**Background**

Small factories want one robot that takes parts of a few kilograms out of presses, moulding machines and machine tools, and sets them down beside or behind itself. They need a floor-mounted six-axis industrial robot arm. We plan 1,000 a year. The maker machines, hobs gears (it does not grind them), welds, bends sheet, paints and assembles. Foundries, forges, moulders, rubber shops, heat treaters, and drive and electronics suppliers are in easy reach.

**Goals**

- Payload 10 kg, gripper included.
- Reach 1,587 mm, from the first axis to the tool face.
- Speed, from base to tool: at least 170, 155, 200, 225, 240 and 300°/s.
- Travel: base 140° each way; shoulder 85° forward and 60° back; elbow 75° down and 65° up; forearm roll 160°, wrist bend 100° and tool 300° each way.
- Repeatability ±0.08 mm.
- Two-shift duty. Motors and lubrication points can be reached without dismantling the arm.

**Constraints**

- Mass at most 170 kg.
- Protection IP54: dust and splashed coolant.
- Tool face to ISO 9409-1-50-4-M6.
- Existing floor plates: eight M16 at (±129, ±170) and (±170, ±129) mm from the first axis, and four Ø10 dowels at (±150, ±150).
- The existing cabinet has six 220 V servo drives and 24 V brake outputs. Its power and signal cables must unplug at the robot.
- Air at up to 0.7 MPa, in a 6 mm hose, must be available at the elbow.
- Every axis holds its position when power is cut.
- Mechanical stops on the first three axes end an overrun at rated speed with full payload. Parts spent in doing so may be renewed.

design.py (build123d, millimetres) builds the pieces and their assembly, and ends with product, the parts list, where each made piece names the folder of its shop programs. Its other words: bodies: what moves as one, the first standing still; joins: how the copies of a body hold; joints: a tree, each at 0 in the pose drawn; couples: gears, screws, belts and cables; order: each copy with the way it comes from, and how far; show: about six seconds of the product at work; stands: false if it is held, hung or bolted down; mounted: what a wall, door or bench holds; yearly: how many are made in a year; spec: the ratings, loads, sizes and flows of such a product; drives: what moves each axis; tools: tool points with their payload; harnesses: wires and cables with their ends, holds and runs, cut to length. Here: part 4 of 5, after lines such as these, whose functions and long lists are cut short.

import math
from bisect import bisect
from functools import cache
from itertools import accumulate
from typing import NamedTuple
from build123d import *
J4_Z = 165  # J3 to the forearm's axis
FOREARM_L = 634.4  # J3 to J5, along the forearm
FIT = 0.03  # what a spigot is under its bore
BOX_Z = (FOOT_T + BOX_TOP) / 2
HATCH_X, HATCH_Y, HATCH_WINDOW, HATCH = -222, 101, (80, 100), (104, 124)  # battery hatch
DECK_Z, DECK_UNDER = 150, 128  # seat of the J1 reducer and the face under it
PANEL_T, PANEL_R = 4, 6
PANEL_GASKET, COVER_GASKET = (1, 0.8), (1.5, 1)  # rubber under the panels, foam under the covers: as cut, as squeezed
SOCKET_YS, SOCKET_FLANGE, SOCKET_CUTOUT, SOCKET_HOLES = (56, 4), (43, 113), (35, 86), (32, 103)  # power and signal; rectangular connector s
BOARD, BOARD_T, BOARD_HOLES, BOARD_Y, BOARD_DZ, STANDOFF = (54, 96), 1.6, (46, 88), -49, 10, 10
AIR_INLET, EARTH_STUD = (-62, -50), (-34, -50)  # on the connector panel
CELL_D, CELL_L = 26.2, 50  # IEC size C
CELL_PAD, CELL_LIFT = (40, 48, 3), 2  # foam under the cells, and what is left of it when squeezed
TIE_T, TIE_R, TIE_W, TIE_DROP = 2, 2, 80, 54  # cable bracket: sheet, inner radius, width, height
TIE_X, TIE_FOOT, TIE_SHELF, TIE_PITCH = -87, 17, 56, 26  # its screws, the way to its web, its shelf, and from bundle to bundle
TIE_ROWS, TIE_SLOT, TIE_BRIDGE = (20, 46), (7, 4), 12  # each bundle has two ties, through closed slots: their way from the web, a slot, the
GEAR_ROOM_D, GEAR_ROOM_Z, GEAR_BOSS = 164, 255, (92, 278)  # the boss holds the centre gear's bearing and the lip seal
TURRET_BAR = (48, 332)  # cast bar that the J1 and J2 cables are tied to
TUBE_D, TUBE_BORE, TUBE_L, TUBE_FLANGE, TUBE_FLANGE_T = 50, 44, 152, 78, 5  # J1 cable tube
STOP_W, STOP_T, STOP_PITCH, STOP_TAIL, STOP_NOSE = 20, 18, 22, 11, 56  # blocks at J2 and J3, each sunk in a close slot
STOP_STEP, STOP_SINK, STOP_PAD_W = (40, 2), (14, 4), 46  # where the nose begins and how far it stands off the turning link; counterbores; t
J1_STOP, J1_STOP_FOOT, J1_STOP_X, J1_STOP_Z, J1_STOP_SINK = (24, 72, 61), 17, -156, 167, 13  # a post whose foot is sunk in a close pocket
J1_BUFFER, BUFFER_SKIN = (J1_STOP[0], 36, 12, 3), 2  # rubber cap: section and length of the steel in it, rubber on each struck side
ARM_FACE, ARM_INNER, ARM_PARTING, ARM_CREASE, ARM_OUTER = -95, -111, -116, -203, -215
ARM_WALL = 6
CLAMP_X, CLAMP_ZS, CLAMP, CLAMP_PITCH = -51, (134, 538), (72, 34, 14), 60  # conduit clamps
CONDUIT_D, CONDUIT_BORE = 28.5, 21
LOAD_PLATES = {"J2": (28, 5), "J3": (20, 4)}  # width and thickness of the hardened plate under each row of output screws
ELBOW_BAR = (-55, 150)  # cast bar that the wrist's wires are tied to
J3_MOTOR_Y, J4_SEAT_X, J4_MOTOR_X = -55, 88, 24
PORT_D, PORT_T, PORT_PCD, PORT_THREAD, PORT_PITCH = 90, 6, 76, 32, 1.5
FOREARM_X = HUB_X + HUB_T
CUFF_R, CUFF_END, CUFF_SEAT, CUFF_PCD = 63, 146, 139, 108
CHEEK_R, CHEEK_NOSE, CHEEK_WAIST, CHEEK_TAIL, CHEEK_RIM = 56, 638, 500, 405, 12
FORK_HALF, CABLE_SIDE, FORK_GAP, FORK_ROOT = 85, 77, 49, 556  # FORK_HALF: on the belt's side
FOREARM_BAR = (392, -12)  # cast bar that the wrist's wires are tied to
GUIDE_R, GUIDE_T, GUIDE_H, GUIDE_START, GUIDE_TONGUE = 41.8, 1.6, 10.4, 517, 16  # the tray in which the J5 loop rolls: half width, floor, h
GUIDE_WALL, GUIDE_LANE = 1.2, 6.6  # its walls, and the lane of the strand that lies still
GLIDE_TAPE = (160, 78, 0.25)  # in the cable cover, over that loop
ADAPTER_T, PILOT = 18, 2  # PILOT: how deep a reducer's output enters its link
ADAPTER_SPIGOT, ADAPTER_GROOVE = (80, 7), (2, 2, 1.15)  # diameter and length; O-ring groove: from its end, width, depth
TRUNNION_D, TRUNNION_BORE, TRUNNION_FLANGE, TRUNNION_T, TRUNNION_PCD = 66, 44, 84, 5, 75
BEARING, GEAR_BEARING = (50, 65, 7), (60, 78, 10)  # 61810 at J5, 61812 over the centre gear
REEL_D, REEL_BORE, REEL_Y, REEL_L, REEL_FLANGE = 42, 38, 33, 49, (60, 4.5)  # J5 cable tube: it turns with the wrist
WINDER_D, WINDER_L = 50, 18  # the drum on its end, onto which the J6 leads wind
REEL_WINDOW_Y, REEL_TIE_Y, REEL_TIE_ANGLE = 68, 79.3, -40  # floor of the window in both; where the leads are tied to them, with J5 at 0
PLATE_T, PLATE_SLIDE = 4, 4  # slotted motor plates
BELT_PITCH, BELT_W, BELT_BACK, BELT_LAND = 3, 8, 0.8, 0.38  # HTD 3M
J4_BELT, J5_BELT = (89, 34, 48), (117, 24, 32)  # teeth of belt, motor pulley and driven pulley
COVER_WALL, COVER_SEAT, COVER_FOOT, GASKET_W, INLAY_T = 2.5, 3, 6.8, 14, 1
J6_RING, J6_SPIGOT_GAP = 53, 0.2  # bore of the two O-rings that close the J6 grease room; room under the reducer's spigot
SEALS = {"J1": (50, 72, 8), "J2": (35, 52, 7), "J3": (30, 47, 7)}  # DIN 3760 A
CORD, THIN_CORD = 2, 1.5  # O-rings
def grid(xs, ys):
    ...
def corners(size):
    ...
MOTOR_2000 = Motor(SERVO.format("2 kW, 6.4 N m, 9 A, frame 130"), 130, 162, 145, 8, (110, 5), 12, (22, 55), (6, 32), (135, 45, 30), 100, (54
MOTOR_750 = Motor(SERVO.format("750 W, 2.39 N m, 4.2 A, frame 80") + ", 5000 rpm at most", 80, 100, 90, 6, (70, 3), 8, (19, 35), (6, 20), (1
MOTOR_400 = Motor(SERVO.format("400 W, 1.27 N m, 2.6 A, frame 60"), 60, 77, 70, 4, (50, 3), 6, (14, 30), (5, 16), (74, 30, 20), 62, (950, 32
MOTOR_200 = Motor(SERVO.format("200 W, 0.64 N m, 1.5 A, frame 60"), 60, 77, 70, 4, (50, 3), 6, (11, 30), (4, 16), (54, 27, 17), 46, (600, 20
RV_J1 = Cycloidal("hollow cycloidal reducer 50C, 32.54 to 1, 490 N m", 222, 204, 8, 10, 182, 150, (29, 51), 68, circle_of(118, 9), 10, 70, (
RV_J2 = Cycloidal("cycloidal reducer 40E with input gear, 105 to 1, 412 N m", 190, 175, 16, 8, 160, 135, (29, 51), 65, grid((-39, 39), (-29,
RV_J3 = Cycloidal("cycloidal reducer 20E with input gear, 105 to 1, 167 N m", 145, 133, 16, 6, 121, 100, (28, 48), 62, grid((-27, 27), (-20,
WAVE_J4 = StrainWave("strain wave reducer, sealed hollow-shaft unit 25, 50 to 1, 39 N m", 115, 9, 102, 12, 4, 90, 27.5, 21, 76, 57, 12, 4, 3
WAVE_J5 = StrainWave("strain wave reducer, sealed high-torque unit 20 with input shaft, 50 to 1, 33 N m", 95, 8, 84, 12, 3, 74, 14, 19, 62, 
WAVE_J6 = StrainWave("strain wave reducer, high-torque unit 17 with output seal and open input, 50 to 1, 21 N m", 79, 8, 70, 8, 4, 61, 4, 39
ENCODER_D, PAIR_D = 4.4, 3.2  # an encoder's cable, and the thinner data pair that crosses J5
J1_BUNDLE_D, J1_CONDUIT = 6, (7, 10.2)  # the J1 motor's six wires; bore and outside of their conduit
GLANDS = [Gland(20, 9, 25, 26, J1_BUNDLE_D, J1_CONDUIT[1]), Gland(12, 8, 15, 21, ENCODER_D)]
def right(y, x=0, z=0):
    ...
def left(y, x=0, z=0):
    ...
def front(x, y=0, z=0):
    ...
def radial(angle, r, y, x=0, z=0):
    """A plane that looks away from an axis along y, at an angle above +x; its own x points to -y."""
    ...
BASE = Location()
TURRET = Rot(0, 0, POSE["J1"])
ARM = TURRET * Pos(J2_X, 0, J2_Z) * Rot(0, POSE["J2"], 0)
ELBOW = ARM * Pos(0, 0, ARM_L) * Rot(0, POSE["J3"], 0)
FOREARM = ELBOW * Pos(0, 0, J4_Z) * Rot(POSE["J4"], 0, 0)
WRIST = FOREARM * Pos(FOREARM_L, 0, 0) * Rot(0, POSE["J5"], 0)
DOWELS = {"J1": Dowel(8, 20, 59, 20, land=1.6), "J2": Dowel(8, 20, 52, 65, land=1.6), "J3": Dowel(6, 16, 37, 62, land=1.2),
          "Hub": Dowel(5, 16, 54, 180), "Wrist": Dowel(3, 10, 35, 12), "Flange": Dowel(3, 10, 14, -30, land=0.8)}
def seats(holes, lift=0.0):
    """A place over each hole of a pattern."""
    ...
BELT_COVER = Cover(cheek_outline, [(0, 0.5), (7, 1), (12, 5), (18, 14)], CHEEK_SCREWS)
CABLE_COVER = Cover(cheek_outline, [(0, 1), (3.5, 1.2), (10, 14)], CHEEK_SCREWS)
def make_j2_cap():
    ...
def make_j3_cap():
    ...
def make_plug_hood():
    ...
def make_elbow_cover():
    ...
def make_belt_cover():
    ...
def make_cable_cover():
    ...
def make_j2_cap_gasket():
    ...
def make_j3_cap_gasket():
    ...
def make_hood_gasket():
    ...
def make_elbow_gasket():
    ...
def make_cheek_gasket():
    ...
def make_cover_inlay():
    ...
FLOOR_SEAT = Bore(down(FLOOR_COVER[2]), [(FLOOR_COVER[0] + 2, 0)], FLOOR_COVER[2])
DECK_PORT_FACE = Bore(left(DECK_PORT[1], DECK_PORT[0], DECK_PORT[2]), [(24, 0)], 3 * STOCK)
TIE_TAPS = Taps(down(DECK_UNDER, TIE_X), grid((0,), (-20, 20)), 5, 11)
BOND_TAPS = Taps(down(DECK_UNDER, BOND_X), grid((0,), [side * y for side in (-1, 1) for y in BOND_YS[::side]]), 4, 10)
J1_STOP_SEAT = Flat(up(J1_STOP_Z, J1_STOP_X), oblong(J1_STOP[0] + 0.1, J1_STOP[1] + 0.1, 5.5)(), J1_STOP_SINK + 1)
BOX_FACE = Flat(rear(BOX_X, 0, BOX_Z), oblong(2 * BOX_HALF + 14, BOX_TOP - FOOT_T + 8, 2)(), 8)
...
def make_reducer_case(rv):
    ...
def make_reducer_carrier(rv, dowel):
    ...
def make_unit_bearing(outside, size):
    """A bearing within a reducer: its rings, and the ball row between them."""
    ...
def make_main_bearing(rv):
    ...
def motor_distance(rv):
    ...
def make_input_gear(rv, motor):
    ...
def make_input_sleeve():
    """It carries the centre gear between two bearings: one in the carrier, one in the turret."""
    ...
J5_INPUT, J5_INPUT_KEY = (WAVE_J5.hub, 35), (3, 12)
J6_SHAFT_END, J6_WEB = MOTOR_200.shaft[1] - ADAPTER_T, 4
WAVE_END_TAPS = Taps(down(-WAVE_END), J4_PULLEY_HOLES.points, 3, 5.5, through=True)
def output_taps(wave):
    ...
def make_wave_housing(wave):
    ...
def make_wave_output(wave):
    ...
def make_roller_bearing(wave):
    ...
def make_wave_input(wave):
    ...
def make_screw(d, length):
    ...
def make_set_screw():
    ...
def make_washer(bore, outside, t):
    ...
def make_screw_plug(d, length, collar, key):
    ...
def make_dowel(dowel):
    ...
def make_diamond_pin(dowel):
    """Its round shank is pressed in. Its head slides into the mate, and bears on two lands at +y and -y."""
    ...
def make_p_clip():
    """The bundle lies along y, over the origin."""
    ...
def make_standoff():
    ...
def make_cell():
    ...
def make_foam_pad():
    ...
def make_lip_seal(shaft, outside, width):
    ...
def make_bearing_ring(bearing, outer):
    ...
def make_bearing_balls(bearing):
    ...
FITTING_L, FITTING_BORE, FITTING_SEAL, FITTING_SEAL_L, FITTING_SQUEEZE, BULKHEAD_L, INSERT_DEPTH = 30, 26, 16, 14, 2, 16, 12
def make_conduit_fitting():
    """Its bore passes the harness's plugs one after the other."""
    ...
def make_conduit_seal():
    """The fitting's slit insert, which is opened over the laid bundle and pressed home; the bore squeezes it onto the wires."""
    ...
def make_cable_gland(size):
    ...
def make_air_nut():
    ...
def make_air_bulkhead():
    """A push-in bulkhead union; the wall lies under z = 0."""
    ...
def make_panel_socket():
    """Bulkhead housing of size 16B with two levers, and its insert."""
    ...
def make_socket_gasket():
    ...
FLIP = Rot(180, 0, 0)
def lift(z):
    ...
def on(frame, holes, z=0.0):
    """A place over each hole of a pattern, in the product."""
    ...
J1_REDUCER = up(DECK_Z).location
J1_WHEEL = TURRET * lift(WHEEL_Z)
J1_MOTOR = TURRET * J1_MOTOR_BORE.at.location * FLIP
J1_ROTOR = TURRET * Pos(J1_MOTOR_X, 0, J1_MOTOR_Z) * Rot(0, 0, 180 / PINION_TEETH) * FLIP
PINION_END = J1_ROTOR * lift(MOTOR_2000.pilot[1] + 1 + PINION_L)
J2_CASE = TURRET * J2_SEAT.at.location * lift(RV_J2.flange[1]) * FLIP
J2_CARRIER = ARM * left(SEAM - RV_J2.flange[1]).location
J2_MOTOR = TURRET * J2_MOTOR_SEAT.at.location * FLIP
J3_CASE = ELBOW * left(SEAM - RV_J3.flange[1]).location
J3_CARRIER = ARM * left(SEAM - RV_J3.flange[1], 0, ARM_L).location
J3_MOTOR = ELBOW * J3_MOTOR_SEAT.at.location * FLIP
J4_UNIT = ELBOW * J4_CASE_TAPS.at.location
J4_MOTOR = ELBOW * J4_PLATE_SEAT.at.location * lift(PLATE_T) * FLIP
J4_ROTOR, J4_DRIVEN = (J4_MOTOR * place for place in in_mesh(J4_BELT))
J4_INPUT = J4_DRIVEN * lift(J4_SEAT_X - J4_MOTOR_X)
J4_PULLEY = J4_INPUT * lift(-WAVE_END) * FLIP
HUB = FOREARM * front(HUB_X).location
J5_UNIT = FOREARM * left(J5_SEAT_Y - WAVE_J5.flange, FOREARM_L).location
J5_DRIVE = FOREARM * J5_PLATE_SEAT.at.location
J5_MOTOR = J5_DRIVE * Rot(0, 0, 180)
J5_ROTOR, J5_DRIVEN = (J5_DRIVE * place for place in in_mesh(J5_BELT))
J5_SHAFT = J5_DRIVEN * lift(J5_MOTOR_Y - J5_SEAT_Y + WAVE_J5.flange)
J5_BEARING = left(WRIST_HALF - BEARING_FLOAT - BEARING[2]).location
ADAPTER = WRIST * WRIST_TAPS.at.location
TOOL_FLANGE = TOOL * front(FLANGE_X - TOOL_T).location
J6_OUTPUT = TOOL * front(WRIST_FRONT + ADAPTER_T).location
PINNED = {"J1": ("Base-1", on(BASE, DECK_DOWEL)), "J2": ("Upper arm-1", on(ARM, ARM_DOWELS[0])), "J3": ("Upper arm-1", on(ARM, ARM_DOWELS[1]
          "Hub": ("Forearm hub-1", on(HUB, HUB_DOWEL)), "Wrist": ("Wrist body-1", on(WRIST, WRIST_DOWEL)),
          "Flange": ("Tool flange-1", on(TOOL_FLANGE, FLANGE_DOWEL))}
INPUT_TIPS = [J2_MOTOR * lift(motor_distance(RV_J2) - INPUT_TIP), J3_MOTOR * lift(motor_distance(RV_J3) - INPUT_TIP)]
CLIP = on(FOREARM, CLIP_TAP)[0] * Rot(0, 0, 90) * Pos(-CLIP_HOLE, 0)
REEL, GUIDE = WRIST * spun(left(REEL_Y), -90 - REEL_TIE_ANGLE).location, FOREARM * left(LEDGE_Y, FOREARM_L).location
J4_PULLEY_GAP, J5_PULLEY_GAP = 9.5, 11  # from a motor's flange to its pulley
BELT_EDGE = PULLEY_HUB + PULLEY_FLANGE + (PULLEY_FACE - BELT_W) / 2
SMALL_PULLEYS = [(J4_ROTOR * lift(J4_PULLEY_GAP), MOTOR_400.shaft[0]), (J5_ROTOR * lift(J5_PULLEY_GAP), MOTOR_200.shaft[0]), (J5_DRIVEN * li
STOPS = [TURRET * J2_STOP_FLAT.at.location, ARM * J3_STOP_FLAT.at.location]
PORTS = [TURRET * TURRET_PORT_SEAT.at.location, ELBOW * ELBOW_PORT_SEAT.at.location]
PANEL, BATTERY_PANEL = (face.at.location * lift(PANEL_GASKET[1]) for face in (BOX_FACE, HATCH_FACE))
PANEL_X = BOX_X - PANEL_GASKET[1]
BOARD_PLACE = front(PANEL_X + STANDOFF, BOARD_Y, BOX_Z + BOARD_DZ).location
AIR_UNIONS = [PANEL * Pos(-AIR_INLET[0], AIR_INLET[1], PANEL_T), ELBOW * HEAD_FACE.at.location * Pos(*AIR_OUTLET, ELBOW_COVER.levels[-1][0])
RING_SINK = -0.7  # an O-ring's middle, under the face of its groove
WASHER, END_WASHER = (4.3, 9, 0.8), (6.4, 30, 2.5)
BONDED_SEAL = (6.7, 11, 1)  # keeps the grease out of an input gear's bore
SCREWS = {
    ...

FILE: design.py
    "J1 case screw": (10, 40, "turret", on(TURRET, J1_CASE_TAPS, RV_J1.flange[1] - RV_J1.flange[0])),
    "J1 motor screw": (8, 25, "turret", on(TURRET, J1_MOTOR_TAPS, MOTOR_2000.flange)),
    "J2 case screw": (8, 35, "turret", on(TURRET, J2_CASE_TAPS, RV_J2.flange[1] - RV_J2.flange[0])),
    "J2 motor screw": (8, 25, "turret", on(TURRET, J2_MOTOR_TAPS, MOTOR_2000.flange)),
    "J2 input screw": (6, 50, "J2 rotor", [INPUT_TIPS[0] * lift(BONDED_SEAL[2])]),
    "J2 cap screw": (4, 10, "turret", on(TURRET, J2_CAP_TAPS, COVER_SEAT)),
    "Hood screw": (4, 10, "turret", on(TURRET, HOOD_TAPS, COVER_SEAT)),
    "Turret earth screw": (4, 8, "turret", on(TURRET, TURRET_EARTH_TAP, WASHER[2])),
    "Turret port screw": (4, 10, "turret", on(TURRET, TURRET_PORT_TAPS, PORT_T - PORT_HOLES.sink[1])),
    "J2 stop screw": (8, 30, "turret", on(TURRET, J2_STOP_TAPS, STOP_T - STOP_SINK[1])),
    "J2 output screw": (14, 55, "upper arm", on(ARM, LOW_HOLES, LOAD_PLATES["J2"][1])),
    "J3 output screw": (10, 45, "upper arm", on(ARM, TOP_HOLES, LOAD_PLATES["J3"][1])),
    "Clamp screw": (5, 12, "upper arm", on(ARM, CLAMP_HOLES, -CLAMP_HOLES.sink[1])),
    "J3 stop screw": (8, 25, "upper arm", on(ARM, J3_STOP_TAPS, STOP_T - STOP_SINK[1])),
    "J3 case screw": (6, 35, "elbow", on(ELBOW, J3_CASE_TAPS, RV_J3.flange[1] - RV_J3.flange[0])),

    "J3 motor screw": (6, 20, "elbow", on(ELBOW, J3_MOTOR_TAPS, MOTOR_750.flange)),
    "J3 input screw": (6, 55, "J3 rotor", [INPUT_TIPS[1] * lift(BONDED_SEAL[2])]),
    "J3 cap screw": (4, 10, "elbow", on(ELBOW, J3_CAP_TAPS, COVER_SEAT)),
    "J4 case screw": (4, 16, "elbow", on(ELBOW, J4_CASE_TAPS, WAVE_J4.flange)),
    "J4 motor screw": (4, 10, "elbow", [place * FLIP for place in on(J4_MOTOR, PLATE_TAPS, -PLATE_T - MOTOR_400.flange)]),
    "J4 plate screw": (4, 12, "elbow", on(ELBOW, J4_PLATE_TAPS, PLATE_T + WASHER[2])),
    "Elbow port screw": (4, 10, "elbow", on(ELBOW, ELBOW_PORT_TAPS, PORT_T - PORT_HOLES.sink[1])),
    "Elbow cover screw": (4, 10, "elbow", on(ELBOW, HEAD_TAPS, COVER_SEAT)),
    "Elbow earth screw": (4, 8, "elbow", on(ELBOW, ELBOW_EARTH_TAPS, WASHER[2])),
    "J4 pulley screw": (3, 16, "J4 input", on(J4_PULLEY, J4_PULLEY_HOLES)),
    "Hub screw": (4, 20, "forearm", on(HUB, HUB_HOLES)),
    "Forearm screw": (6, 35, "forearm", [place * FLIP for place in on(FOREARM, CUFF_HOLES, FOREARM_X - CUFF_SEAT)]),
    "J5 case screw": (3, 14, "forearm", on(FOREARM, J5_CASE_TAPS, WAVE_J5.flange)),
    "J5 motor screw": (4, 10, "forearm", [place * FLIP for place in on(J5_DRIVE, PLATE_TAPS, -PLATE_T - MOTOR_200.flange)]),
    "J5 plate screw": (4, 12, "forearm", on(FOREARM, J5_PLATE_TAPS, PLATE_T + WASHER[2])),
    "Trunnion screw": (4, 12, "forearm", on(FOREARM, TRUNNION_TAPS, TRUNNION_T)),
    "Forearm earth screw": (4, 8, "forearm", on(FOREARM, FOREARM_EARTH_TAPS, WASHER[2])),
    "Clip screw": (4, 10, "forearm", on(FOREARM, CLIP_TAP, 2 * CLIP_T)),
    "Rear guide screw": (4, 8, "forearm", on(FOREARM, TONGUE_TAP, GUIDE_T)),
    "Front guide screw": (4, 6, "forearm", [GUIDE * GUIDE_FOOT.location * lift(GUIDE_T)]),
    "Belt cover screw": (4, 10, "forearm", on(FOREARM, BELT_TAPS, COVER_SEAT)),
    "Cable cover screw": (4, 10, "forearm", on(FOREARM, CABLE_TAPS, COVER_SEAT)),
    "J5 output screw": (4, 16, "wrist", [place * FLIP for place in on(WRIST, WRIST_HOLES, -WRIST_WALL)]),
    "J6 motor screw": (4, 14, "wrist", [place * FLIP for place in on(ADAPTER, ADAPTER_TAPS, -ADAPTER_T - MOTOR_200.flange)]),
    "J6 input screw": (4, 12, "J6 rotor", [ADAPTER * lift(MOTOR_200.shaft[1] + J6_WEB)]),
    "J6 case screw": (4, 16, "wrist", on(ADAPTER, ADAPTER_TAPS, WAVE_J6.flange)),
    "J6 through screw": (4, 35, "wrist", on(ADAPTER, ADAPTER_HOLES, WAVE_J6.flange)),
    "Tool flange screw": (5, 10, "flange", on(TOOL_FLANGE, TOOL_HOLES, -TOOL_HOLES.sink[1])),
}
EARTH_SCREWS = ("Earth screw", "Bond screw", "Turret earth screw", "Elbow earth screw", "Forearm earth screw")
BIG_MOTORS, SMALL_MOTORS = [J1_MOTOR, J2_MOTOR], [J5_MOTOR, ADAPTER]


def screws(name):
    d, length, _, places = SCREWS[name]
    return copies(make_screw(d, length), places)


def copies(piece, places):
    return [place * piece for place in places]


def seal_place(frame, seat):
    """A lip seal lies on the floor of its bore, the lip toward the grease."""
    return frame * seat.at.location * lift(-seat.steps[-2][1])


def dowel_in(name):
    dowel = DOWELS[name]
    return PINNED[name][1][0] * lift(-dowel.length / 2) * (make_diamond_pin(dowel) if dowel.land else make_dowel(dowel))


def under_rows(holes):
    """A place under each of the two rows of an output's screws."""
    return [ARM * holes.at.location * Pos(x, 0) for x, y in holes.points if y == 0]


if __name__ == "__main__":
    assembly = Compound(children=[
        BASE * make_base(),  # Base-1
        BOX_SIDE.location * make_type_plate(),  # Type plate-1
        FLOOR_SEAT.at.location * lift(COVER_GASKET[1]) * make_bottom_cover(),  # Bottom cover-1
        FLOOR_SEAT.at.location * make_bottom_gasket(),  # Bottom gasket-1
        PANEL * make_connector_panel(),  # Connector panel-1
        BOX_FACE.at.location * make_panel_gasket(),  # Panel gasket-1
        PANEL * Pos(-SOCKET_YS[0], 0, PANEL_T) * make_panel_socket(),  # Power socket-1
        PANEL * Pos(-SOCKET_YS[1], 0, PANEL_T) * make_panel_socket(),  # Signal socket-1
        *copies(make_socket_gasket(), [PANEL * Pos(-y, 0, PANEL_T) for y in SOCKET_YS]),  # Socket gasket
        *copies(make_standoff(), [BOARD_PLACE * Pos(x, y, -STANDOFF) for x, y in corners(BOARD_HOLES)]),  # Standoff
        BOARD_PLACE * make_encoder_board(),  # Encoder board-1
        *copies(make_air_bulkhead(), AIR_UNIONS),  # Air union
        *copies(make_air_nut(), [place * lift(-wall) for place, wall in zip(AIR_UNIONS, (PANEL_T, COVER_WALL))]),  # Air union nut
        *copies(make_washer(*WASHER), [place * lift(-WASHER[2]) for name in EARTH_SCREWS for place in SCREWS[name][3]]),  # Earth washer
        BATTERY_PANEL * make_battery_panel(),  # Battery panel-1
        HATCH_FACE.at.location * make_hatch_gasket(),  # Hatch gasket-1
        *copies(make_cell(), [BATTERY_PANEL * front(-CELL_L / 2, side * CELL_D / 2, -CELL_LIFT - CELL_D / 2).location for side in (1, -1)]),  # Backup cell
        BATTERY_PANEL * FLIP * make_foam_pad(),  # Foam pad-1
        BATTERY_PANEL * FLIP * Rot(0, 0, 90) * make_battery_clamp(),  # Battery clamp-1
        TIE_TAPS.at.location * Rot(0, 0, 180) * make_cable_bracket(),  # Cable bracket-1
        J1_STOP_SEAT.at.location * make_j1_stop(),  # J1 stop-1
        J1_STOP_SEAT.at.location * lift(J1_STOP[2] - J1_BUFFER[2]) * make_j1_buffer(),  # J1 buffer-1
        DECK_PORT_FACE.at.location * make_screw_plug(14, 12, 19, 6),  # Drain plug-1
        dowel_in("J1"),  # J1 dowel-1
        *copies(make_tube_liner(), [lift(DECK_UNDER + TUBE_L), lift(DECK_UNDER - TUBE_FLANGE_T) * FLIP]),  # Tube liner
        lift(DECK_UNDER) * make_j1_cable_tube(),  # J1 cable tube-1
        lift(DECK_UNDER + TUBE_GROOVE[0] + TUBE_GROOVE[1] / 2) * make_o_ring(TUBE_RING),  # Tube O-ring-1

        TURRET * J1_REDUCER * make_reducer_case(RV_J1),  # J1 reducer case-1
        J1_REDUCER * make_reducer_carrier(RV_J1, DOWELS["J1"]),  # J1 reducer carrier-1
        *copies(make_main_bearing(RV_J1), [J1_REDUCER * lift(z) for z in bearing_levels(RV_J1)]),  # J1 main bearing
        TURRET * J1_REDUCER * make_input_sleeve(),  # J1 reducer input-1
        J1_REDUCER * lift(RV_J1.length + RING_SINK) * make_o_ring(case_ring(RV_J1)),  # J1 case O-ring-1
        J1_REDUCER * lift(-RING_SINK) * make_o_ring(output_ring(RV_J1)),  # J1 output O-ring-1
        J1_REDUCER * lift(-RING_SINK) * make_o_ring(DECK_RING),  # Deck O-ring-1
        J1_REDUCER * lift(RV_J1.length + 1 - INPUT_BEARING[1]) * make_unit_bearing(RV_J1.hub + 2 * INPUT_BEARING[0], INPUT_BEARING),  # J1 input bearing-1
        lift(GEAR_ROOM_Z) * make_bearing_ring(GEAR_BEARING, outer=True),  # Gear bearing outer ring-1
        lift(GEAR_ROOM_Z) * make_bearing_balls(GEAR_BEARING),  # Gear bearing balls-1
        lift(GEAR_ROOM_Z) * make_bearing_ring(GEAR_BEARING, outer=False),  # Gear bearing inner ring-1
        J1_WHEEL * make_centre_gear(),  # Centre gear-1
        PINION_END * FLIP * make_j1_pinion(),  # J1 pinion-1
        PINION_END * make_washer(*END_WASHER),  # Pinion washer-1
        TURRET * make_turret(),  # Turret-1
        seal_place(TURRET, J1_SEAT) * make_lip_seal(*SEALS["J1"]),  # J1 lip seal-1
        *copies(make_motor_stator(MOTOR_2000), BIG_MOTORS),  # Motor 2 kW stator
        *copies(make_motor_rotor(MOTOR_2000), [J1_ROTOR, J2_MOTOR]),  # Motor 2 kW rotor
        *copies(make_motor_brake(MOTOR_2000), BIG_MOTORS),  # Motor 2 kW brake
        *copies(make_motor_encoder(MOTOR_2000), BIG_MOTORS),  # Motor 2 kW encoder
        *copies(make_key(MOTOR_2000.key), [place * key_place(MOTOR_2000.shaft, MOTOR_2000.key) for place in (J1_ROTOR, J2_MOTOR)]),  # Motor 2 kW key
        *copies(make_o_ring(MOTOR_RINGS[MOTOR_2000.frame]), [place * lift(RING_SINK) for place in BIG_MOTORS]),  # Motor O-ring
        *copies(make_washer(*BONDED_SEAL), INPUT_TIPS),  # Bonded seal

        J2_CASE * make_reducer_case(RV_J2),  # J2 reducer case-1
        J2_CARRIER * make_reducer_carrier(RV_J2, DOWELS["J2"]),  # J2 reducer carrier-1
        *copies(make_main_bearing(RV_J2), [J2_CASE * lift(z) for z in bearing_levels(RV_J2)]),  # J2 main bearing
        J2_MOTOR * lift(motor_distance(RV_J2)) * FLIP * make_input_gear(RV_J2, MOTOR_2000),  # J2 reducer input-1
        J2_CASE * lift(RV_J2.length + RING_SINK) * make_o_ring(case_ring(RV_J2)),  # J2 case O-ring-1
        J2_CASE * lift(-RING_SINK) * make_o_ring(output_ring(RV_J2)),  # J2 output O-ring-1
        seal_place(TURRET, J2_SEAT) * make_lip_seal(*SEALS["J2"]),  # J2 lip seal-1
        TURRET * J2_CAP_FACE.at.location * make_j2_cap(),  # J2 cap-1
        TURRET * J2_CAP_FACE.at.location * make_j2_cap_gasket(),  # J2 cap gasket-1
        TURRET * HOOD_FACE.at.location * make_plug_hood(),  # Plug hood-1
        TURRET * HOOD_FACE.at.location * make_hood_gasket(),  # Hood gasket-1
        TURRET * GLAND_FACES[0].at.location * make_cable_gland(GLANDS[0]),  # Cable gland-1
        TURRET * GLAND_FACES[1].at.location * make_cable_gland(GLANDS[1]),  # Encoder gland-1
        *copies(make_stop_block(), STOPS),  # Stop block
        *copies(make_j2_buffer(), [ARM * seat.at.location for seat in J2_BUFFER_SEATS]),  # J2 buffer
        *copies(make_j3_buffer(), [ELBOW * seat.at.location for seat in J3_BUFFER_SEATS]),  # J3 buffer
        *copies(make_conduit_flange(), PORTS),  # Conduit flange
        *copies(make_conduit_fitting(), [place * lift(PORT_L) for place in PORTS]),  # Conduit fitting
        *copies(make_conduit_seal(), [place * lift(PORT_L + 4) for place in PORTS]),  # Conduit seal
        *copies(make_screw_plug(10, 8, 14, 5), on(TURRET, J1_GREASE) + on(TURRET, J2_VENT) + on(ARM, J2_GREASE) + on(ARM, J3_GREASE) + on(ELBOW, J3_VENT) + on(TURRET, J1_VENT)),  # Grease plug
        ARM * make_upper_arm(),  # Upper arm-1
        *copies(make_j2_load_plate(), under_rows(LOW_HOLES)),  # J2 load plate
        *copies(make_j3_load_plate(), under_rows(TOP_HOLES)),  # J3 load plate
        *copies(make_o_ring(RV_J2.bolt + 2), on(ARM, SCREW_SEALS["J2"], RING_SINK)),  # J2 screw O-ring
        *copies(make_o_ring(RV_J3.bolt + 2), on(ARM, SCREW_SEALS["J3"], RING_SINK)),  # J3 screw O-ring
        dowel_in("J2"),  # J2 dowel-1
        dowel_in("J3"),  # J3 dowel-1
        *copies(make_conduit_clamp(), [ARM * Pos(CLAMP_X, ARM_OUTER + ARM_WALL, z - CLAMP[2] / 2) for z in CLAMP_ZS]),  # Conduit clamp

        J3_CASE * make_reducer_case(RV_J3),  # J3 reducer case-1
        J3_CARRIER * make_reducer_carrier(RV_J3, DOWELS["J3"]),  # J3 reducer carrier-1
        *copies(make_main_bearing(RV_J3), [J3_CASE * lift(z) for z in bearing_levels(RV_J3)]),  # J3 main bearing
        J3_MOTOR * lift(motor_distance(RV_J3)) * FLIP * make_input_gear(RV_J3, MOTOR_750),  # J3 reducer input-1
        J3_CASE * lift(RV_J3.length + RING_SINK) * make_o_ring(case_ring(RV_J3)),  # J3 case O-ring-1
        J3_CASE * lift(-RING_SINK) * make_o_ring(output_ring(RV_J3)),  # J3 output O-ring-1
        seal_place(ELBOW, J3_SEAT) * make_lip_seal(*SEALS["J3"]),  # J3 lip seal-1
        ELBOW * make_elbow_housing(),  # Elbow housing-1
        J3_MOTOR * make_motor_stator(MOTOR_750),  # Motor 750 W stator-1
        J3_MOTOR * lift(RING_SINK) * make_o_ring(MOTOR_RINGS[MOTOR_750.frame]),  # J3 motor O-ring-1
        J3_MOTOR * make_motor_rotor(MOTOR_750),  # Motor 750 W rotor-1
        J3_MOTOR * make_motor_brake(MOTOR_750),  # Motor 750 W brake-1
        J3_MOTOR * make_motor_encoder(MOTOR_750),  # Motor 750 W encoder-1
        J3_MOTOR * key_place(MOTOR_750.shaft, MOTOR_750.key) * make_key(MOTOR_750.key),  # Motor 750 W key-1
        ELBOW * J3_CAP_TAPS.at.location * make_j3_cap(),  # J3 cap-1
        ELBOW * J3_CAP_TAPS.at.location * make_j3_cap_gasket(),  # J3 cap gasket-1
        ELBOW * HEAD_FACE.at.location * make_elbow_cover(),  # Elbow cover-1
        ELBOW * HEAD_FACE.at.location * make_elbow_gasket(),  # Elbow gasket-1

        J4_UNIT * make_wave_housing(WAVE_J4),  # J4 reducer housing-1
        J4_UNIT * make_roller_bearing(WAVE_J4),  # J4 crossed roller bearing-1
        FOREARM * front(J4_SEAT_X).location * make_wave_output(WAVE_J4),  # J4 reducer output-1
        J4_INPUT * make_wave_input(WAVE_J4),  # J4 reducer input-1
        J4_PULLEY * make_j4_pulley(),  # J4 pulley-1
        J4_MOTOR * make_j4_motor_plate(),  # J4 motor plate-1
        J4_MOTOR * make_motor_stator(MOTOR_400),  # Motor 400 W stator-1
        J4_ROTOR * make_motor_rotor(MOTOR_400),  # Motor 400 W rotor-1
        J4_MOTOR * make_motor_brake(MOTOR_400),  # Motor 400 W brake-1
        J4_MOTOR * make_motor_encoder(MOTOR_400),  # Motor 400 W encoder-1
        J4_ROTOR * key_place(MOTOR_400.shaft, MOTOR_400.key) * make_key(MOTOR_400.key),  # Motor 400 W key-1
        SMALL_PULLEYS[0][0] * make_pulley(J4_BELT[1], MOTOR_400.shaft[0], MOTOR_400.key[0]),  # J4 motor pulley-1
        J4_MOTOR * lift(J4_PULLEY_GAP + BELT_EDGE) * make_belt(J4_BELT),  # J4 belt-1
        HUB * make_forearm_hub(),  # Forearm hub-1
        HUB * lift(HUB_L) * FLIP * make_j4_cable_tube(),  # J4 cable tube-1
        dowel_in("Hub"),  # Hub dowel-1
        FOREARM * make_forearm(),  # Forearm-1
        CLIP * make_p_clip(),  # Cable clip-1
        GUIDE * make_loop_guide(),  # Loop guide-1

        J5_UNIT * make_wave_housing(WAVE_J5),  # J5 reducer housing-1
        J5_UNIT * make_roller_bearing(WAVE_J5),  # J5 crossed roller bearing-1
        WRIST * left(J5_SEAT_Y - WAVE_J5.flange).location * make_wave_output(WAVE_J5),  # J5 reducer output-1
        J5_SHAFT * FLIP * make_wave_input(WAVE_J5),  # J5 reducer input-1
        J5_SHAFT * key_place(J5_INPUT, J5_INPUT_KEY) * make_key(J5_INPUT_KEY),  # J5 input key-1
        SMALL_PULLEYS[2][0] * make_pulley(J5_BELT[2], J5_INPUT[0], J5_INPUT_KEY[0], flanged=False),  # J5 pulley-1
        J5_DRIVE * make_j5_motor_plate(),  # J5 motor plate-1
        *copies(make_motor_stator(MOTOR_200), SMALL_MOTORS),  # Motor 200 W stator
        *copies(make_motor_rotor(MOTOR_200), [J5_ROTOR, ADAPTER]),  # Motor 200 W rotor
        *copies(make_motor_brake(MOTOR_200), SMALL_MOTORS),  # Motor 200 W brake
        *copies(make_motor_encoder(MOTOR_200), SMALL_MOTORS),  # Motor 200 W encoder
        *copies(make_key(MOTOR_200.key), [place * key_place(MOTOR_200.shaft, MOTOR_200.key) for place in (J5_ROTOR, ADAPTER)]),  # Motor 200 W key
        SMALL_PULLEYS[1][0] * make_pulley(J5_BELT[1], MOTOR_200.shaft[0], MOTOR_200.key[0]),  # J5 motor pulley-1
        *copies(make_set_screw(), [place * set_screw_tap(bore).at.location for place, bore in SMALL_PULLEYS]),  # Set screw
        J5_DRIVE * lift(J5_PULLEY_GAP + BELT_EDGE) * make_belt(J5_BELT),  # J5 belt-1
        *copies(make_washer(*WASHER), on(ELBOW, J4_PLATE_TAPS, PLATE_T) + on(FOREARM, J5_PLATE_TAPS, PLATE_T)),  # Plate washer

        FOREARM * TRUNNION_SEAT.at.location * FLIP * make_trunnion(),  # Trunnion-1
        WRIST * J5_BEARING * make_bearing_ring(BEARING, outer=True),  # J5 bearing outer ring-1
        WRIST * J5_BEARING * make_bearing_balls(BEARING),  # J5 bearing balls-1
        WRIST * J5_BEARING * make_bearing_ring(BEARING, outer=False),  # J5 bearing inner ring-1
        FOREARM * BELT_FACE.at.location * make_belt_cover(),  # Belt cover-1
        FOREARM * BELT_FACE.at.location * lift(BELT_COVER.levels[-1][0] - INLAY_T / 2) * make_cover_inlay(),  # Cover inlay-1
        FOREARM * CABLE_FACE.at.location * make_cable_cover(),  # Cable cover-1
        FOREARM * right(CABLE_SIDE + CABLE_COVER.levels[-1][0] - COVER_WALL, CHEEK_NOSE - (GLIDE_TAPE[0] - GLIDE_TAPE[1]) / 2).location * make_glide_tape(),  # Glide tape-1
        *copies(make_cheek_gasket(), [FOREARM * face.at.location for face in (BELT_FACE, CABLE_FACE)]),  # Cheek gasket

        WRIST * make_wrist_body(),  # Wrist body-1
        REEL * make_j5_cable_tube(),  # J5 cable tube-1
        REEL * make_j5_drum(),  # J5 drum-1
        dowel_in("Wrist"),  # Wrist dowel-1
        ADAPTER * make_j6_adapter(),  # J6 adapter-1
        ADAPTER * lift(ADAPTER_GROOVE[0] + ADAPTER_GROOVE[1] / 2) * make_o_ring(ADAPTER_RING, THIN_CORD),  # Adapter O-ring-1
        *copies(make_o_ring(J6_RING, THIN_CORD), [ADAPTER * groove.at.location * lift(ADAPTER_GROOVE[2] / 2 - groove.depth) for groove in J6_GROOVES]),  # J6 O-ring
        ADAPTER * lift(ADAPTER_T) * make_wave_housing(WAVE_J6),  # J6 reducer housing-1
        ADAPTER * lift(ADAPTER_T) * make_roller_bearing(WAVE_J6),  # J6 crossed roller bearing-1
        J6_OUTPUT * make_wave_output(WAVE_J6),  # J6 reducer output-1
        ADAPTER * lift(ADAPTER_T) * make_wave_input(WAVE_J6),  # J6 reducer input-1
        TOOL_FLANGE * make_tool_flange(),  # Tool flange-1
        dowel_in("Flange"),  # Flange dowel-1

        *screws("J1 carrier screw"),  # J1 carrier screw
        *screws("Tube screw"),  # Tube screw
        *screws("Bracket screw"),  # Bracket screw
        *screws("Bond screw"),  # Bond screw
        *screws("Bottom screw"),  # Bottom screw
        *screws("J1 stop screw"),  # J1 stop screw
        *screws("Panel screw"),  # Panel screw
        *screws("Socket screw"),  # Socket screw
        *screws("Board screw"),  # Board screw
        *screws("Earth screw"),  # Earth screw
        *screws("Hatch screw"),  # Hatch screw
        *screws("Battery screw"),  # Battery screw
        *screws("Centre gear screw"),  # Centre gear screw
        *screws("Pinion screw"),  # Pinion screw
        *screws("J1 case screw"),  # J1 case screw
        *screws("J1 motor screw"),  # J1 motor screw
        *screws("J2 case screw"),  # J2 case screw
        *screws("J2 motor screw"),  # J2 motor screw
        *screws("J2 input screw"),  # J2 input screw
        *screws("J2 cap screw"),  # J2 cap screw
        *screws("Hood screw"),  # Hood screw
        *screws("Turret earth screw"),  # Turret earth screw
        *screws("Turret port screw"),  # Turret port screw
        *screws("J2 stop screw"),  # J2 stop screw
        *screws("J2 output screw"),  # J2 output screw
        *screws("J3 output screw"),  # J3 output screw
        *screws("Clamp screw"),  # Clamp screw
        *screws("J3 stop screw"),  # J3 stop screw
        *screws("J3 case screw"),  # J3 case screw
        *screws("J3 motor screw"),  # J3 motor screw
        *screws("J3 input screw"),  # J3 input screw
        *screws("J3 cap screw"),  # J3 cap screw
        *screws("J4 case screw"),  # J4 case screw
        *screws("J4 motor screw"),  # J4 motor screw
        *screws("J4 plate screw"),  # J4 plate screw
        *screws("Elbow port screw"),  # Elbow port screw
        *screws("Elbow cover screw"),  # Elbow cover screw
        *screws("Elbow earth screw"),  # Elbow earth screw
        *screws("J4 pulley screw"),  # J4 pulley screw
        *screws("Hub screw"),  # Hub screw
        *screws("Forearm screw"),  # Forearm screw
        *screws("J5 case screw"),  # J5 case screw
        *screws("J5 motor screw"),  # J5 motor screw
        *screws("J5 plate screw"),  # J5 plate screw
        *screws("Trunnion screw"),  # Trunnion screw
        *screws("Forearm earth screw"),  # Forearm earth screw
        *screws("Clip screw"),  # Clip screw
        *screws("Rear guide screw"),  # Rear guide screw
        *screws("Front guide screw"),  # Front guide screw
        *screws("Belt cover screw"),  # Belt cover screw
        *screws("Cable cover screw"),  # Cable cover screw
        *screws("J5 output screw"),  # J5 output screw
        *screws("J6 motor screw"),  # J6 motor screw
        *screws("J6 input screw"),  # J6 input screw
        *screws("J6 case screw"),  # J6 case screw
        *screws("J6 through screw"),  # J6 through screw
        *screws("Tool flange screw"),  # Tool flange screw
    ])


# ---------------------------------------------------------------- wiring
# The cabinet (220 V, 5 kVA) holds the six servo drives, the brake outputs, and the stop circuit that cuts the drives. Its two cables end at the base.
# Motors: 220 V three-phase, from one drive each, through the power socket: J1 and J2 9 A, J3 4.2 A, J4 2.6 A, J5 and J6 1.5 A; three times that at peak.
# Brakes: 24 V, from the drives' brake outputs, through the power socket: J1 and J2 0.8 A, the others 0.4 A. They close when the power is cut.
# Encoders: 5 V, 0.1 A each, and one RS-485 pair each to its drive, through the signal socket and the encoder board.
# Turn counters: 3.6 V, under 1 mA in all, from the two backup cells through the board's diodes.
# Fuses and overload trips are in the cabinet. Each cell has 100 ohms and a diode on the board, against a short and against charging.
# Earth: the power socket's earth contact, which makes first and breaks last, has a 2 mm2 lead to the connector panel and one to the star point under the deck.
# From there a core goes to each of the motors J1 to J5, and 2 mm2 leads to the turret and the elbow; from the elbow on to the forearm and the J6 motor.
# In the upper arm the wires lie in a closed plastic conduit, a second insulation.
# Screens: each encoder cable's drain wire goes by the board and its standoffs to the earthed panel, and at the other end to the encoder's case.
# Air: 0.5 to 0.7 MPa, in a 6 mm hose from the connector panel to the elbow cover.

ENCODER_AMPS = 0.1
FEEDS, LOADS, FLAT_PLUGS = ("power", "signal"), ("motor", "encoder"), ("Micro-Fit 2x3", "Micro-Fit 2x4")
SIGNAL_NETS = ["+5V", "GND", *[f"SD{axis}{pole}" for axis in range(6, 0, -1) for pole in "PN"], "GND", "SCREEN"]
# axis: motor, its stator, its place, size of the phase wires, their current
AXES = {1: (MOTOR_2000, "Motor 2 kW stator-1", J1_MOTOR, 16, 9), 2: (MOTOR_2000, "Motor 2 kW stator-2", J2_MOTOR, 16, 9),
        3: (MOTOR_750, "Motor 750 W stator-1", J3_MOTOR, 18, 4.2), 4: (MOTOR_400, "Motor 400 W stator-1", J4_MOTOR, 20, 2.6),
        5: (MOTOR_200, "Motor 200 W stator-1", J5_MOTOR, 22, 1.5), 6: (MOTOR_200, "Motor 200 W stator-2", ADAPTER, 22, 1.5)}
INSERT_X = PANEL_X - PANEL_T + INSERT_DEPTH
SHELF_Z = DECK_UNDER - TIE_DROP - TIE_T
STAR = {name: k + 1 for k, name in enumerate(("socket", "star1", "star2", "turret star", "star3", "star4", "star5", "elbow star"))}  # each earth lead's own screw


def spot(frame, x=0.0, y=0.0, z=0.0):
    return [round(v, 3) for v in (frame * Pos(x, y, z)).position]


def way(frame, x, y, z):
    return [round(v, 6) for v in (frame * Pos(x, y, z)).position - frame.position]


def through(frame, *points):
    return [spot(frame, *point) for point in points]


def encoder_nets(axis):
    return ["+5V", "GND", f"SD{axis}P", f"SD{axis}N", "VBAT", "GND", "SCREEN"]


def base_ends(axis):
    return {f"power{axis}": {"on": "Power socket-1", "by": "ferrule", "at": [INSERT_X, SOCKET_YS[0], BOX_Z + 38 - 10 * axis], "out": [1, 0, 0], "row": [0, 1, 0], "pitch": 4.5,
                             "fitted_in_place": True},
            f"signal{axis}": {"board": "Encoder board-1", "ref": f"J{axis}", "keyed": "numbered sleeves"}}


def motor_ends(axis):
    motor, stator, place, _, _ = AXES[axis]
    sockets, plugs = (ROUND_SOCKETS, ("M17 6", "M12 8")) if motor is MOTOR_2000 else (FLAT_SOCKETS, FLAT_PLUGS)
    return {f"{name}{axis}": {"on": stator, "by": plug, "at": spot(place, socket_x(motor), y, -motor.sockets), "out": way(place, 1, 0, 0), "row": way(place, 0, 1, 0),
                              "fitted_in_place": axis == 1}
            for name, plug, (y, _) in zip(LOADS, plugs, sockets)}


def elbow_ends(axis, side):
    """One side of the plug pairs behind the elbow cover. They part to change the J4 belt, which lies round the wires, or the forearm."""
    names, mates, other = (FEEDS, LOADS, "Arm harness") if side > 0 else (LOADS, FEEDS, "Wrist harness")
    return {f"{name}{axis}": {"body": "elbow", "by": plug, "at": spot(ELBOW, x, -8, 210 + 13 * (axis - 5)), "out": way(ELBOW, 0, side, 0), "row": way(ELBOW, 1, 0, 0),
                              "keyed": "numbered sleeves", "mates": f"{other}.{mate}{axis}"}
            for name, mate, plug, x in zip(names, mates, FLAT_PLUGS, (-56, -76))}


def motor_cores(axis):
    """Net, size, colour and current of each pin of a motor's plug."""
    motor, _, _, awg, amps = AXES[axis]
    brake = 0.8 if motor is MOTOR_2000 else 0.4
    cores = [("U", awg, "red", amps), ("V", awg, "white", amps), ("W", awg, "black", amps), ("PE", awg, "green-yellow", 0), ("BK+", 24, "brown", brake), ("BK-", 24, "blue", brake)]
    return [(net if net == "PE" else f"J{axis} {net}", *rest) for net, *rest in cores]


def axis_wires(axis, ends):
    """In the base a motor's earth starts on the star point; the J6 motor takes its earth from the forearm."""
    return [[net, f"star{axis}.1" if net == "PE" and f"star{axis}" in ends else f"power{axis}.{k + 1}", f"motor{axis}.{k + 1}", f"AWG{size} PTFE flex 600 V {colour}", load]
            for k, (net, size, colour, load) in enumerate(motor_cores(axis)) if (axis, net) != (6, "PE")]


def earth_wire(start, end, awg):
    return ["PE", start, end, f"AWG{awg} PTFE flex 600 V green-yellow", 0]


def earth_ring(screws, k, out):
    """A ring terminal under one of a link's earth screws."""
    seat = SCREWS[screws][3][k - 1] * lift(-WASHER[2])
    return {"on": f"{screws}-{k}", "by": "ring M4", "at": spot(seat), "out": way(seat, *out), "row": way(seat, 0, 0, 1)}


def star_ends(*names):
    return {name: earth_ring("Bond screw", STAR[name], (-1, 0, 0)) for name in names}


def encoder_cores(axis):
    colours = ("red", "black", "blue", "violet", "orange", "brown", "grey")  # the last is the screen's drain wire, sleeved at its ends
    return [[net, str(k + 1), str(k + 1), colour, ENCODER_AMPS if k < 2 else 0.01] for k, (net, colour) in enumerate(zip(encoder_nets(axis), colours))]


def encoder_cable(axis):
    return {"kind": "7x0.08 screened twisted-pair robot cable", "d": ENCODER_D, "from": f"signal{axis}", "to": f"encoder{axis}", "cores": encoder_cores(axis)}


def harness(name, axes, ends, holds, tails, runs, cables, wires=()):
    """The wires of these axes. tails: the free lengths of power, signal and earth leads before the first hold."""
    hold, ends = next(iter(holds)), {key: end for group in ends for key, end in group.items()}
    leads = [{"via": [f"{end}{axis}", length, hold], **({"cover": "sleeve"} if end == "power" else {})} for axis in axes for end, length in zip(FEEDS, tails)]
    leads += [[end, tails[2], [-150, ends[end]["at"][1], 115], [-185, (ends[end]["at"][1] + holds[hold]["at"][1]) / 2, 88], hold] for end in STAR if end in ends]
    return {"name": name, "after": "Cable gland-1", "ends": ends, "holds": holds, "runs": leads + runs,
            "wires": [*[wire for axis in axes for wire in axis_wires(axis, ends)], *wires], "cables": cables}


def base_ties(lane, bundle):
    """Two ties in a row keep J1's push and twist from the plugs."""
    return {name: {"tie": "Cable bracket-1", "at": [TIE_X - TIE_FOOT - row, lane * TIE_PITCH, SHELF_Z - bundle / 2], "along": [1, 0, 0]} for name, row in zip(("rear", "base"), TIE_ROWS[::-1])}


def over_j1(length, loop, x, y, *rest):
    """A sleeved bundle lies in a wide loop in the base, which winds and unwinds as J1 turns, and then rises through the lined tube."""
    return {"via": ["rear", TIE_ROWS[1] - TIE_ROWS[0], "base", length, *loop, [x, y, DECK_UNDER - 10], [x, y, DECK_UNDER + TUBE_L - 10], *rest], "cover": "braid"}


def in_gland(name, k):
    return {"by": name, "at": spot(TURRET * GLAND_FACES[k].at.location, z=GLANDS[k].length / 2), "along": way(TURRET, 0, 1, 0)}


def cell_lead(k, side, length):
    place = BATTERY_PANEL * Pos(CELL_L / 2, side * (CELL_D / 2 + 3), -CELL_LIFT - CELL_D / 2)
    return {"name": f"Cell {k} lead", "after": "Panel screw-1",
            "ends": {"cell": {"on": f"Backup cell-{k}", "by": "lead", "at": spot(place), "out": [1, 0, 0], "row": [0, 1, 0], "pitch": 3},
                     "board": {"board": "Encoder board-1", "ref": f"J{7 + k}", "keyed": "either cell fits either socket"}},
            "runs": [["cell", length, spot(place, 14, 0, -22), [HATCH_X, 10, BOX_Z + 55 - 4 * k], "board"]],
            "wires": [[f"CELL{k}", "cell.1", "board.1", "AWG24 red", 0.001], ["GND", "cell.2", "board.2", "AWG24 black", 0.001]]}


def earth_lead(name, after, screw, at, out, row, terminal, length):
    """From one of the power socket's two earth terminals to a screw on bare metal."""
    return {"name": name, "after": after,
            "ends": {"socket": {"on": "Power socket-1", "by": "ferrule", "at": [INSERT_X, SOCKET_YS[0], BOX_Z + terminal], "out": [1, 0, 0]},
                     "stud": {"on": screw, "by": "ring M4", "at": at, "out": out, "row": row}},
            "runs": [["socket", length, "stud"]], "wires": [["PE", "socket.1", "stud.1", "AWG14 green-yellow"]]}


CONDUIT = f"conduit {CONDUIT_BORE}"
CLAMP_Y = ARM_OUTER + ARM_WALL + CONDUIT_D / 2
# The J6 leads cross J5 in a rolling loop: from the clip along the guide's lane, round its nose, back in a U, and onto the drum.
# As the wrist turns, the U travels 60 mm and keeps its radius
LOOP_U, WOUND_R, LANE_R = FOREARM_L - 48, (WINDER_D + GUIDE_LANE) / 2, GUIDE_R - GUIDE_WALL - GUIDE_LANE / 2
LOOP_ARCS = [(LOOP_U, 0, LANE_R, [90]), (CHEEK_NOSE, 0, LANE_R, range(90, -91, -30)), (LOOP_U, (WOUND_R - LANE_R) / 2, (WOUND_R + LANE_R) / 2, range(-90, -271, -45)),
             (FOREARM_L, 0, WOUND_R, (90, 60, 30))]  # centre, radius, angles
J5_LOOP = [spot(FOREARM * radial(angle, r, REEL_TIE_Y, x, z).location) for x, z, r, angles in LOOP_ARCS for angle in angles]
# Past the elbow only the J6 encoder's data pair is screened and jacketed; its supplies are fine single wires, which bear the loop's bends.
J6_PAIR = {**encoder_cable(6), "kind": "3x0.08 screened twisted-pair robot cable", "d": PAIR_D, "cores": [core for core in encoder_cores(6) if core[0] in ("SD6P", "SD6N", "SCREEN")]}
J6_SUPPLIES = [[net, f"signal6.{pin}", f"encoder6.{pin}", f"AWG26 PTFE flex {colour}", load] for net, pin, _, colour, load in encoder_cores(6) if net in ("+5V", "GND", "VBAT")]
HARNESSES = [
    harness("J1 harness", [1], [base_ends(1), star_ends("star1"), motor_ends(1)],
            {**base_ties(1, 8), "bar": {"tie": "Turret-1", "at": spot(TURRET, TURRET_BAR[0] - 9, 8, TURRET_BAR[1]), "along": way(TURRET, 0.1, 0.2, 0.97)},
             "gland": in_gland("Cable gland-1", 0), "small gland": in_gland("Encoder gland-1", 1)}, (185, 195, 205),
            [over_j1(665, [[-60, 75, 55], [20, 100, 45], [80, 62, 40], [55, 25, 50]], -7, 10, "bar"), ["bar", 140, "gland"], ["bar", 128, "small gland"],
             {"via": ["gland", 225, *through(TURRET, (-15, 170, 330), (-85, 175, 368)), "motor1"], "cover": f"conduit {J1_CONDUIT[0]}"},
             ["small gland", 170, *through(TURRET, (-10, 152, 360), (-60, 155, 382)), "encoder1"]], [encoder_cable(1)]),
    harness("J2 harness", [2], [base_ends(2), star_ends("star2", "turret star"), motor_ends(2), {"earth": earth_ring("Turret earth screw", 1, (0, 1, 0))}],
            {**base_ties(0, 8), "bar": {"tie": "Turret-1", "at": spot(TURRET, TURRET_BAR[0] - 7.5, 28, TURRET_BAR[1] + 5), "along": way(TURRET, 0.5, 0.4, 0.77)}}, (185, 180, 205),
            [over_j1(640, [[-60, 45, 35], [15, 80, 22], [70, 45, 22], [45, 12, 45]], 8, 9, "bar"), ["bar", 78, "motor2"], ["bar", 100, "encoder2"], ["bar", 115, "earth"]],
            [encoder_cable(2)], [earth_wire("turret star.1", "earth.1", 14)]),
    harness("Arm harness", [3, 4, 5, 6],
            [*[base_ends(axis) for axis in (3, 4, 5, 6)], star_ends("star3", "star4", "star5", "elbow star"), motor_ends(3), motor_ends(4),
             elbow_ends(5, -1), elbow_ends(6, -1), {"earth": earth_ring("Elbow earth screw", 1, (1, 0, 0))},
             {name: {"on": f"Air union-{k + 1}", "by": "fitting", "at": spot(AIR_UNIONS[k], z=-BULKHEAD_L), "out": way(AIR_UNIONS[k], 0, 0, -1)} for k, name in enumerate(("air in", "air out"))}],
            {**base_ties(-1, 15),
             **{name: {"by": f"Conduit fitting-{k + 1}", "at": spot(PORTS[k], z=PORT_L + FITTING_L / 2), "along": way(PORTS[k], 0, 0, 1)} for k, name in enumerate(("turret", "elbow"))},
             **{name: {"by": f"Conduit clamp-{k + 1}", "at": spot(ARM, CLAMP_X, CLAMP_Y, CLAMP_ZS[k]), "along": way(ARM, 0, 0, 1)} for k, name in enumerate(("low", "high"))}}, (205, 178, 205),
            [["air in", 170, "rear"], over_j1(790, [[-65, -70, 55], [15, -100, 40], [80, -55, 30], [50, -12, 45]], 0, -7, spot(TURRET, 8, -45, 325), "turret"),
             {"via": ["turret", 455, *through(TURRET, (15, -250, 346), (60, -255, 407), (105, -235, 470), (100, -205, 516)), "low"], "cover": CONDUIT},
             {"via": ["low", 410, "high"], "cover": CONDUIT},
             {"via": ["high", 392, *through(ELBOW, (-20, -195, -45), (-5, -205, 15), (-8, -220, 76), (-16, -210, 156)), "elbow"], "cover": CONDUIT},
             ["elbow", 230, spot(ELBOW, -35, 10, 186), "air out"],
             {"via": ["elbow", 300, *through(ELBOW, (-20, 15, 185), (-9, 43, 130)), "motor3"], "cover": "sleeve"},
             ["elbow", 305, *through(ELBOW, (-10, 15, 190), (8, 43, 130)), "encoder3"],
             ["elbow", 182, "earth"], ["elbow", 174, "motor4"], ["elbow", 145, "encoder4"],
             *[["elbow", length, f"{load}{axis}"] for axis in (5, 6) for load, length in zip(LOADS, (130, 140))]],
            [*[encoder_cable(axis) for axis in (3, 4, 5, 6)], {"kind": "PU hose 6x4", "d": 6, "from": "air in", "to": "air out"}], [earth_wire("elbow star.1", "earth.1", 14)]),
    harness("Wrist harness", [5, 6], [elbow_ends(5, 1), elbow_ends(6, 1), motor_ends(5), motor_ends(6),
                                      {"elbow earth": earth_ring("Elbow earth screw", 2, (1, 0, 0)), **{f"earth{k}": earth_ring("Forearm earth screw", k, (-1, 0, 0)) for k in (1, 2)}}],
            {"elbow": {"tie": "Elbow housing-1", "at": spot(ELBOW, ELBOW_BAR[0], 16, ELBOW_BAR[1] + 8.5), "along": way(ELBOW, 0.6, -0.8, 0)},
             "forearm": {"tie": "Forearm-1", "at": spot(FOREARM, FOREARM_BAR[0], FOREARM_BAR[1] + 9, -8), "along": way(FOREARM, 0.9, 0, 0.43)},
             "cheek": {"by": "Cable clip-1", "at": spot(CLIP, z=CLIP_D / 2 + CLIP_T), "along": way(FOREARM, 1, 0, 0)},
             "wrist": {"tie": "J5 drum-1", "at": spot(REEL, 0, WOUND_R, REEL_TIE_Y - REEL_Y), "along": way(REEL, 1, -0.06, 0)}}, (90, 105),
            [{"via": ["elbow", 480, *through(ELBOW, (35, 0, J4_Z), (125, 0, J4_Z)), "forearm"], "cover": "braid"}, ["forearm", 85, "motor5"], ["forearm", 80, "encoder5"],
             ["elbow earth", 45, "elbow"], ["forearm", 145, spot(FOREARM, 450, 50, -20), "earth2"], ["earth1", 100, spot(FOREARM, 463, 77, 10), "cheek"],
             {"via": ["forearm", 160, spot(FOREARM, 450, 50, 22), "cheek"], "cover": "braid"},
             {"via": ["cheek", 502, *J5_LOOP, "wrist"], "cover": "braid"},
             ["wrist", 64, *through(REEL, (-11, 21, 45), (-11, 10, 34)), "motor6"],
             ["wrist", 98, *through(REEL, (-15, 22, 46), (-21, 6, 45), (-14, -9, 42), (-1, -14, 34), (6, -10, 21)), "encoder6"]],
            [encoder_cable(5), J6_PAIR], [*J6_SUPPLIES, earth_wire("elbow earth.1", "earth2.1", 16), earth_wire("earth1.1", "motor6.4", 20)]),
    {"name": "Signal lead", "after": "Board screw-1",
     "ends": {"board": {"board": "Encoder board-1", "ref": "J7"},
              "socket": {"on": "Signal socket-1", "by": "ferrule", "at": [INSERT_X, SOCKET_YS[1], BOX_Z], "out": [1, 0, 0],
                         "pins": {str(k + 1): [INSERT_X, SOCKET_YS[1] + y, BOX_Z + z] for k, (z, y) in enumerate(grid(range(-21, 22, 6), (-6, 6)))}}},
     "runs": [{"via": ["board", 55, "socket"], "cover": "twisted"}],
     "wires": [[net, f"board.{k + 1}", f"socket.{k + 1}", f"AWG24 PTFE {('red', 'black', 'blue', 'violet')[k % 2 + 2 * (1 < k < 14)] if k < 14 else ('black', 'grey')[k % 2]}", 6 * ENCODER_AMPS if k < 2 else 0.01]
               for k, net in enumerate(SIGNAL_NETS)]},
    earth_lead("Panel earth", "Earth screw-1", "Earth screw-1", [PANEL_X, EARTH_STUD[0], BOX_Z + EARTH_STUD[1]], [0, 1, 0], [1, 0, 0], -36, 95),
    earth_lead("Base earth", "Cable gland-1", "Bond screw-1", spot(on(BASE, BOND_TAPS)[0]), [-1, 0, 0], [0, 0, -1], 38, 285),
    cell_lead(1, 1, 200), cell_lead(2, -1, 180),
]


# ---------------------------------------------------------------- pieces

RED, BLACK = "#e8201f paint", "#1d1d1f paint"
FOAM, RUBBER = ("foam", "black rubber"), ("rubber NBR", "black rubber")  # the foam is closed-cell NBR; the J1 buffer is 90 Shore A; the A356 castings are heat-treated to T6


def made(name, material, finish, **more):
    return {name: {"folder": name.lower().replace(" ", "_"), "material": material, "finish": finish, **more}}


def bought(name, what, material, finish, grams, *taps, **more):
    threads = [{"male": False, "d": t.d, "pitch": t.pitch, "from": list(place.position), "to": list((place * lift(-t.depth)).position)} for t in taps for place in seats(t)]
    return {name: {"bought": what, "material": material, "finish": finish, "grams": grams, **({"threads": threads} if threads else {}), **more}}


def stud(d, pitch, length):
    return {"male": True, "d": d, "pitch": pitch, "from": [0, 0, 0], "to": [0, 0, -length]}


def key_piece(name, key):
    return bought(name, f"parallel key DIN6885 A {key[0]} x {key[0]} x {key[1]}", "steel C45", "bright steel", round(0.0075 * key[0] ** 2 * key[1], 1))


def dowel_piece(name, dowel):
    if not dowel.land:
        return {name: {"bought": f"ISO2338 {dowel.d}x{dowel.length}"}}
    what = f"diamond locating pin {dowel.d} x {dowel.length}, straight, hardened and ground, shank m6, head {dowel.d - FIT:g} with lands of {dowel.land}"
    return bought(name, what, "steel", "ground steel", round(0.0049 * dowel.d ** 2 * dowel.length, 1))


def motor_pieces(name, motor):
    return {**bought(f"{name} stator", motor.name, "aluminium", "#3a3a3c paint", motor.grams[0]),
            **bought(f"{name} rotor", motor.name, "steel", "bright steel", motor.grams[1], shaft_tap(motor)),
            **bought(f"{name} brake", motor.name, "steel", "#3a3a3c paint", motor.grams[2]),
            **bought(f"{name} encoder", motor.name, "aluminium", "#2c2c2e paint", motor.grams[3]),
            **key_piece(f"{name} key", motor.key)}


def cycloidal_pieces(joint, rv):
    return {**bought(f"{joint} reducer case", rv.name, "alloy steel", "grey steel", rv.grams[0]),
            **bought(f"{joint} reducer carrier", rv.name, "alloy steel", "bright steel", rv.grams[1], carrier_taps(rv)),
            **bought(f"{joint} reducer input", rv.name, "alloy steel", "ground steel", rv.grams[2], *[SLEEVE_TAPS] * (rv is RV_J1)),
            **bought(f"{joint} main bearing", rv.name, "bearing steel", "ground steel", rv.grams[3]),
            **bought(f"{joint} lip seal", "rotary shaft seal {} x {} x {}, type A, nbr".format(*SEALS[joint]), "rubber", "black rubber", round(0.6 * SEALS[joint][0])),
            f"{joint} case O-ring": {"bought": f"ORING {case_ring(rv)}x{CORD}"},
            f"{joint} output O-ring": {"bought": f"ORING {output_ring(rv)}x{CORD}"}}


def wave_pieces(joint, wave):
    return {**bought(f"{joint} reducer housing", wave.name, "alloy steel", "blackened steel", wave.grams[0]),
            **bought(f"{joint} reducer output", wave.name, "bearing steel", "bright steel", wave.grams[1], output_taps(wave)),
            **bought(f"{joint} reducer input", wave.name, "alloy steel", "bright steel", wave.grams[2], *[WAVE_END_TAPS] * (wave is WAVE_J4)),
            **bought(f"{joint} crossed roller bearing", wave.name, "bearing steel", "ground steel", wave.grams[3])}


def pulley_piece(name, teeth, bore):
    return bought(name, f"timing pulley HTD 3M, {teeth} teeth, 9 mm belt, bore {bore}, keyway", "aluminium 6061", "aluminium", teeth - 8, set_screw_tap(bore)._replace(depth=5))


def bearing_parts(name):
    return [f"{name} bearing {part}" for part in ("inner ring", "balls", "outer ring")]


def bearing_pieces(name, size, words, grams):
    what = "thin section bearing {} x {} x {}, radial, {}".format(*size, words)
    return {part: bought(part, what, "bearing steel", "ground steel", weight)[part] for part, weight in zip(bearing_parts(name), grams)}


def gland_piece(name, gland, grams):
    kind = f"conduit gland M{gland.thread} x 1.5 with six-hole strain relief insert" if gland.conduit else f"cable gland M{gland.thread} x 1.5"
    return bought(name, f"{kind}, nylon, IP68", "pa6", "black plastic", grams, threads=[stud(gland.thread, 1.5, gland.stub)])


def belt_piece(name, belt):
    return bought(name, f"timing belt round-tooth 3 mm, {BELT_W} wide, endless, {belt[0] * BELT_PITCH} long, {belt[0]} teeth", "rubber", "black rubber", 6, flexible=True)


PIECES = {
    **made("Base", "cast iron", BLACK), **made("Turret", "aluminium A356", RED),
    **made("Upper arm", "aluminium A356", RED), **made("Elbow housing", "aluminium A356", RED),
    **made("Forearm", "aluminium A356", RED), **made("Wrist body", "aluminium A356", RED),
    **made("J2 cap", "ABS", "black plastic"), **made("J3 cap", "ABS", "black plastic"), **made("Plug hood", "ABS", "black plastic"),
    **made("Elbow cover", "ABS", "dark grey plastic"), **made("Belt cover", "ABS", "black plastic"), **made("Cable cover", "ABS", "black plastic"),
    **made("J2 cap gasket", *FOAM), **made("J3 cap gasket", *FOAM), **made("Hood gasket", *FOAM), **made("Elbow gasket", *FOAM), **made("Cheek gasket", *FOAM),
    **made("Panel gasket", *RUBBER), **made("Hatch gasket", *RUBBER), **made("Bottom gasket", *FOAM), **made("J1 buffer", *RUBBER),
    **made("J2 buffer", "PA6", "#c81c1c plastic"), **made("J3 buffer", "PA6", "#c81c1c plastic"),
    **made("Cover inlay", "aluminium 5052-H32", "#969696 paint"), **made("Type plate", "aluminium 5052-H32", "#8c2028 paint"),
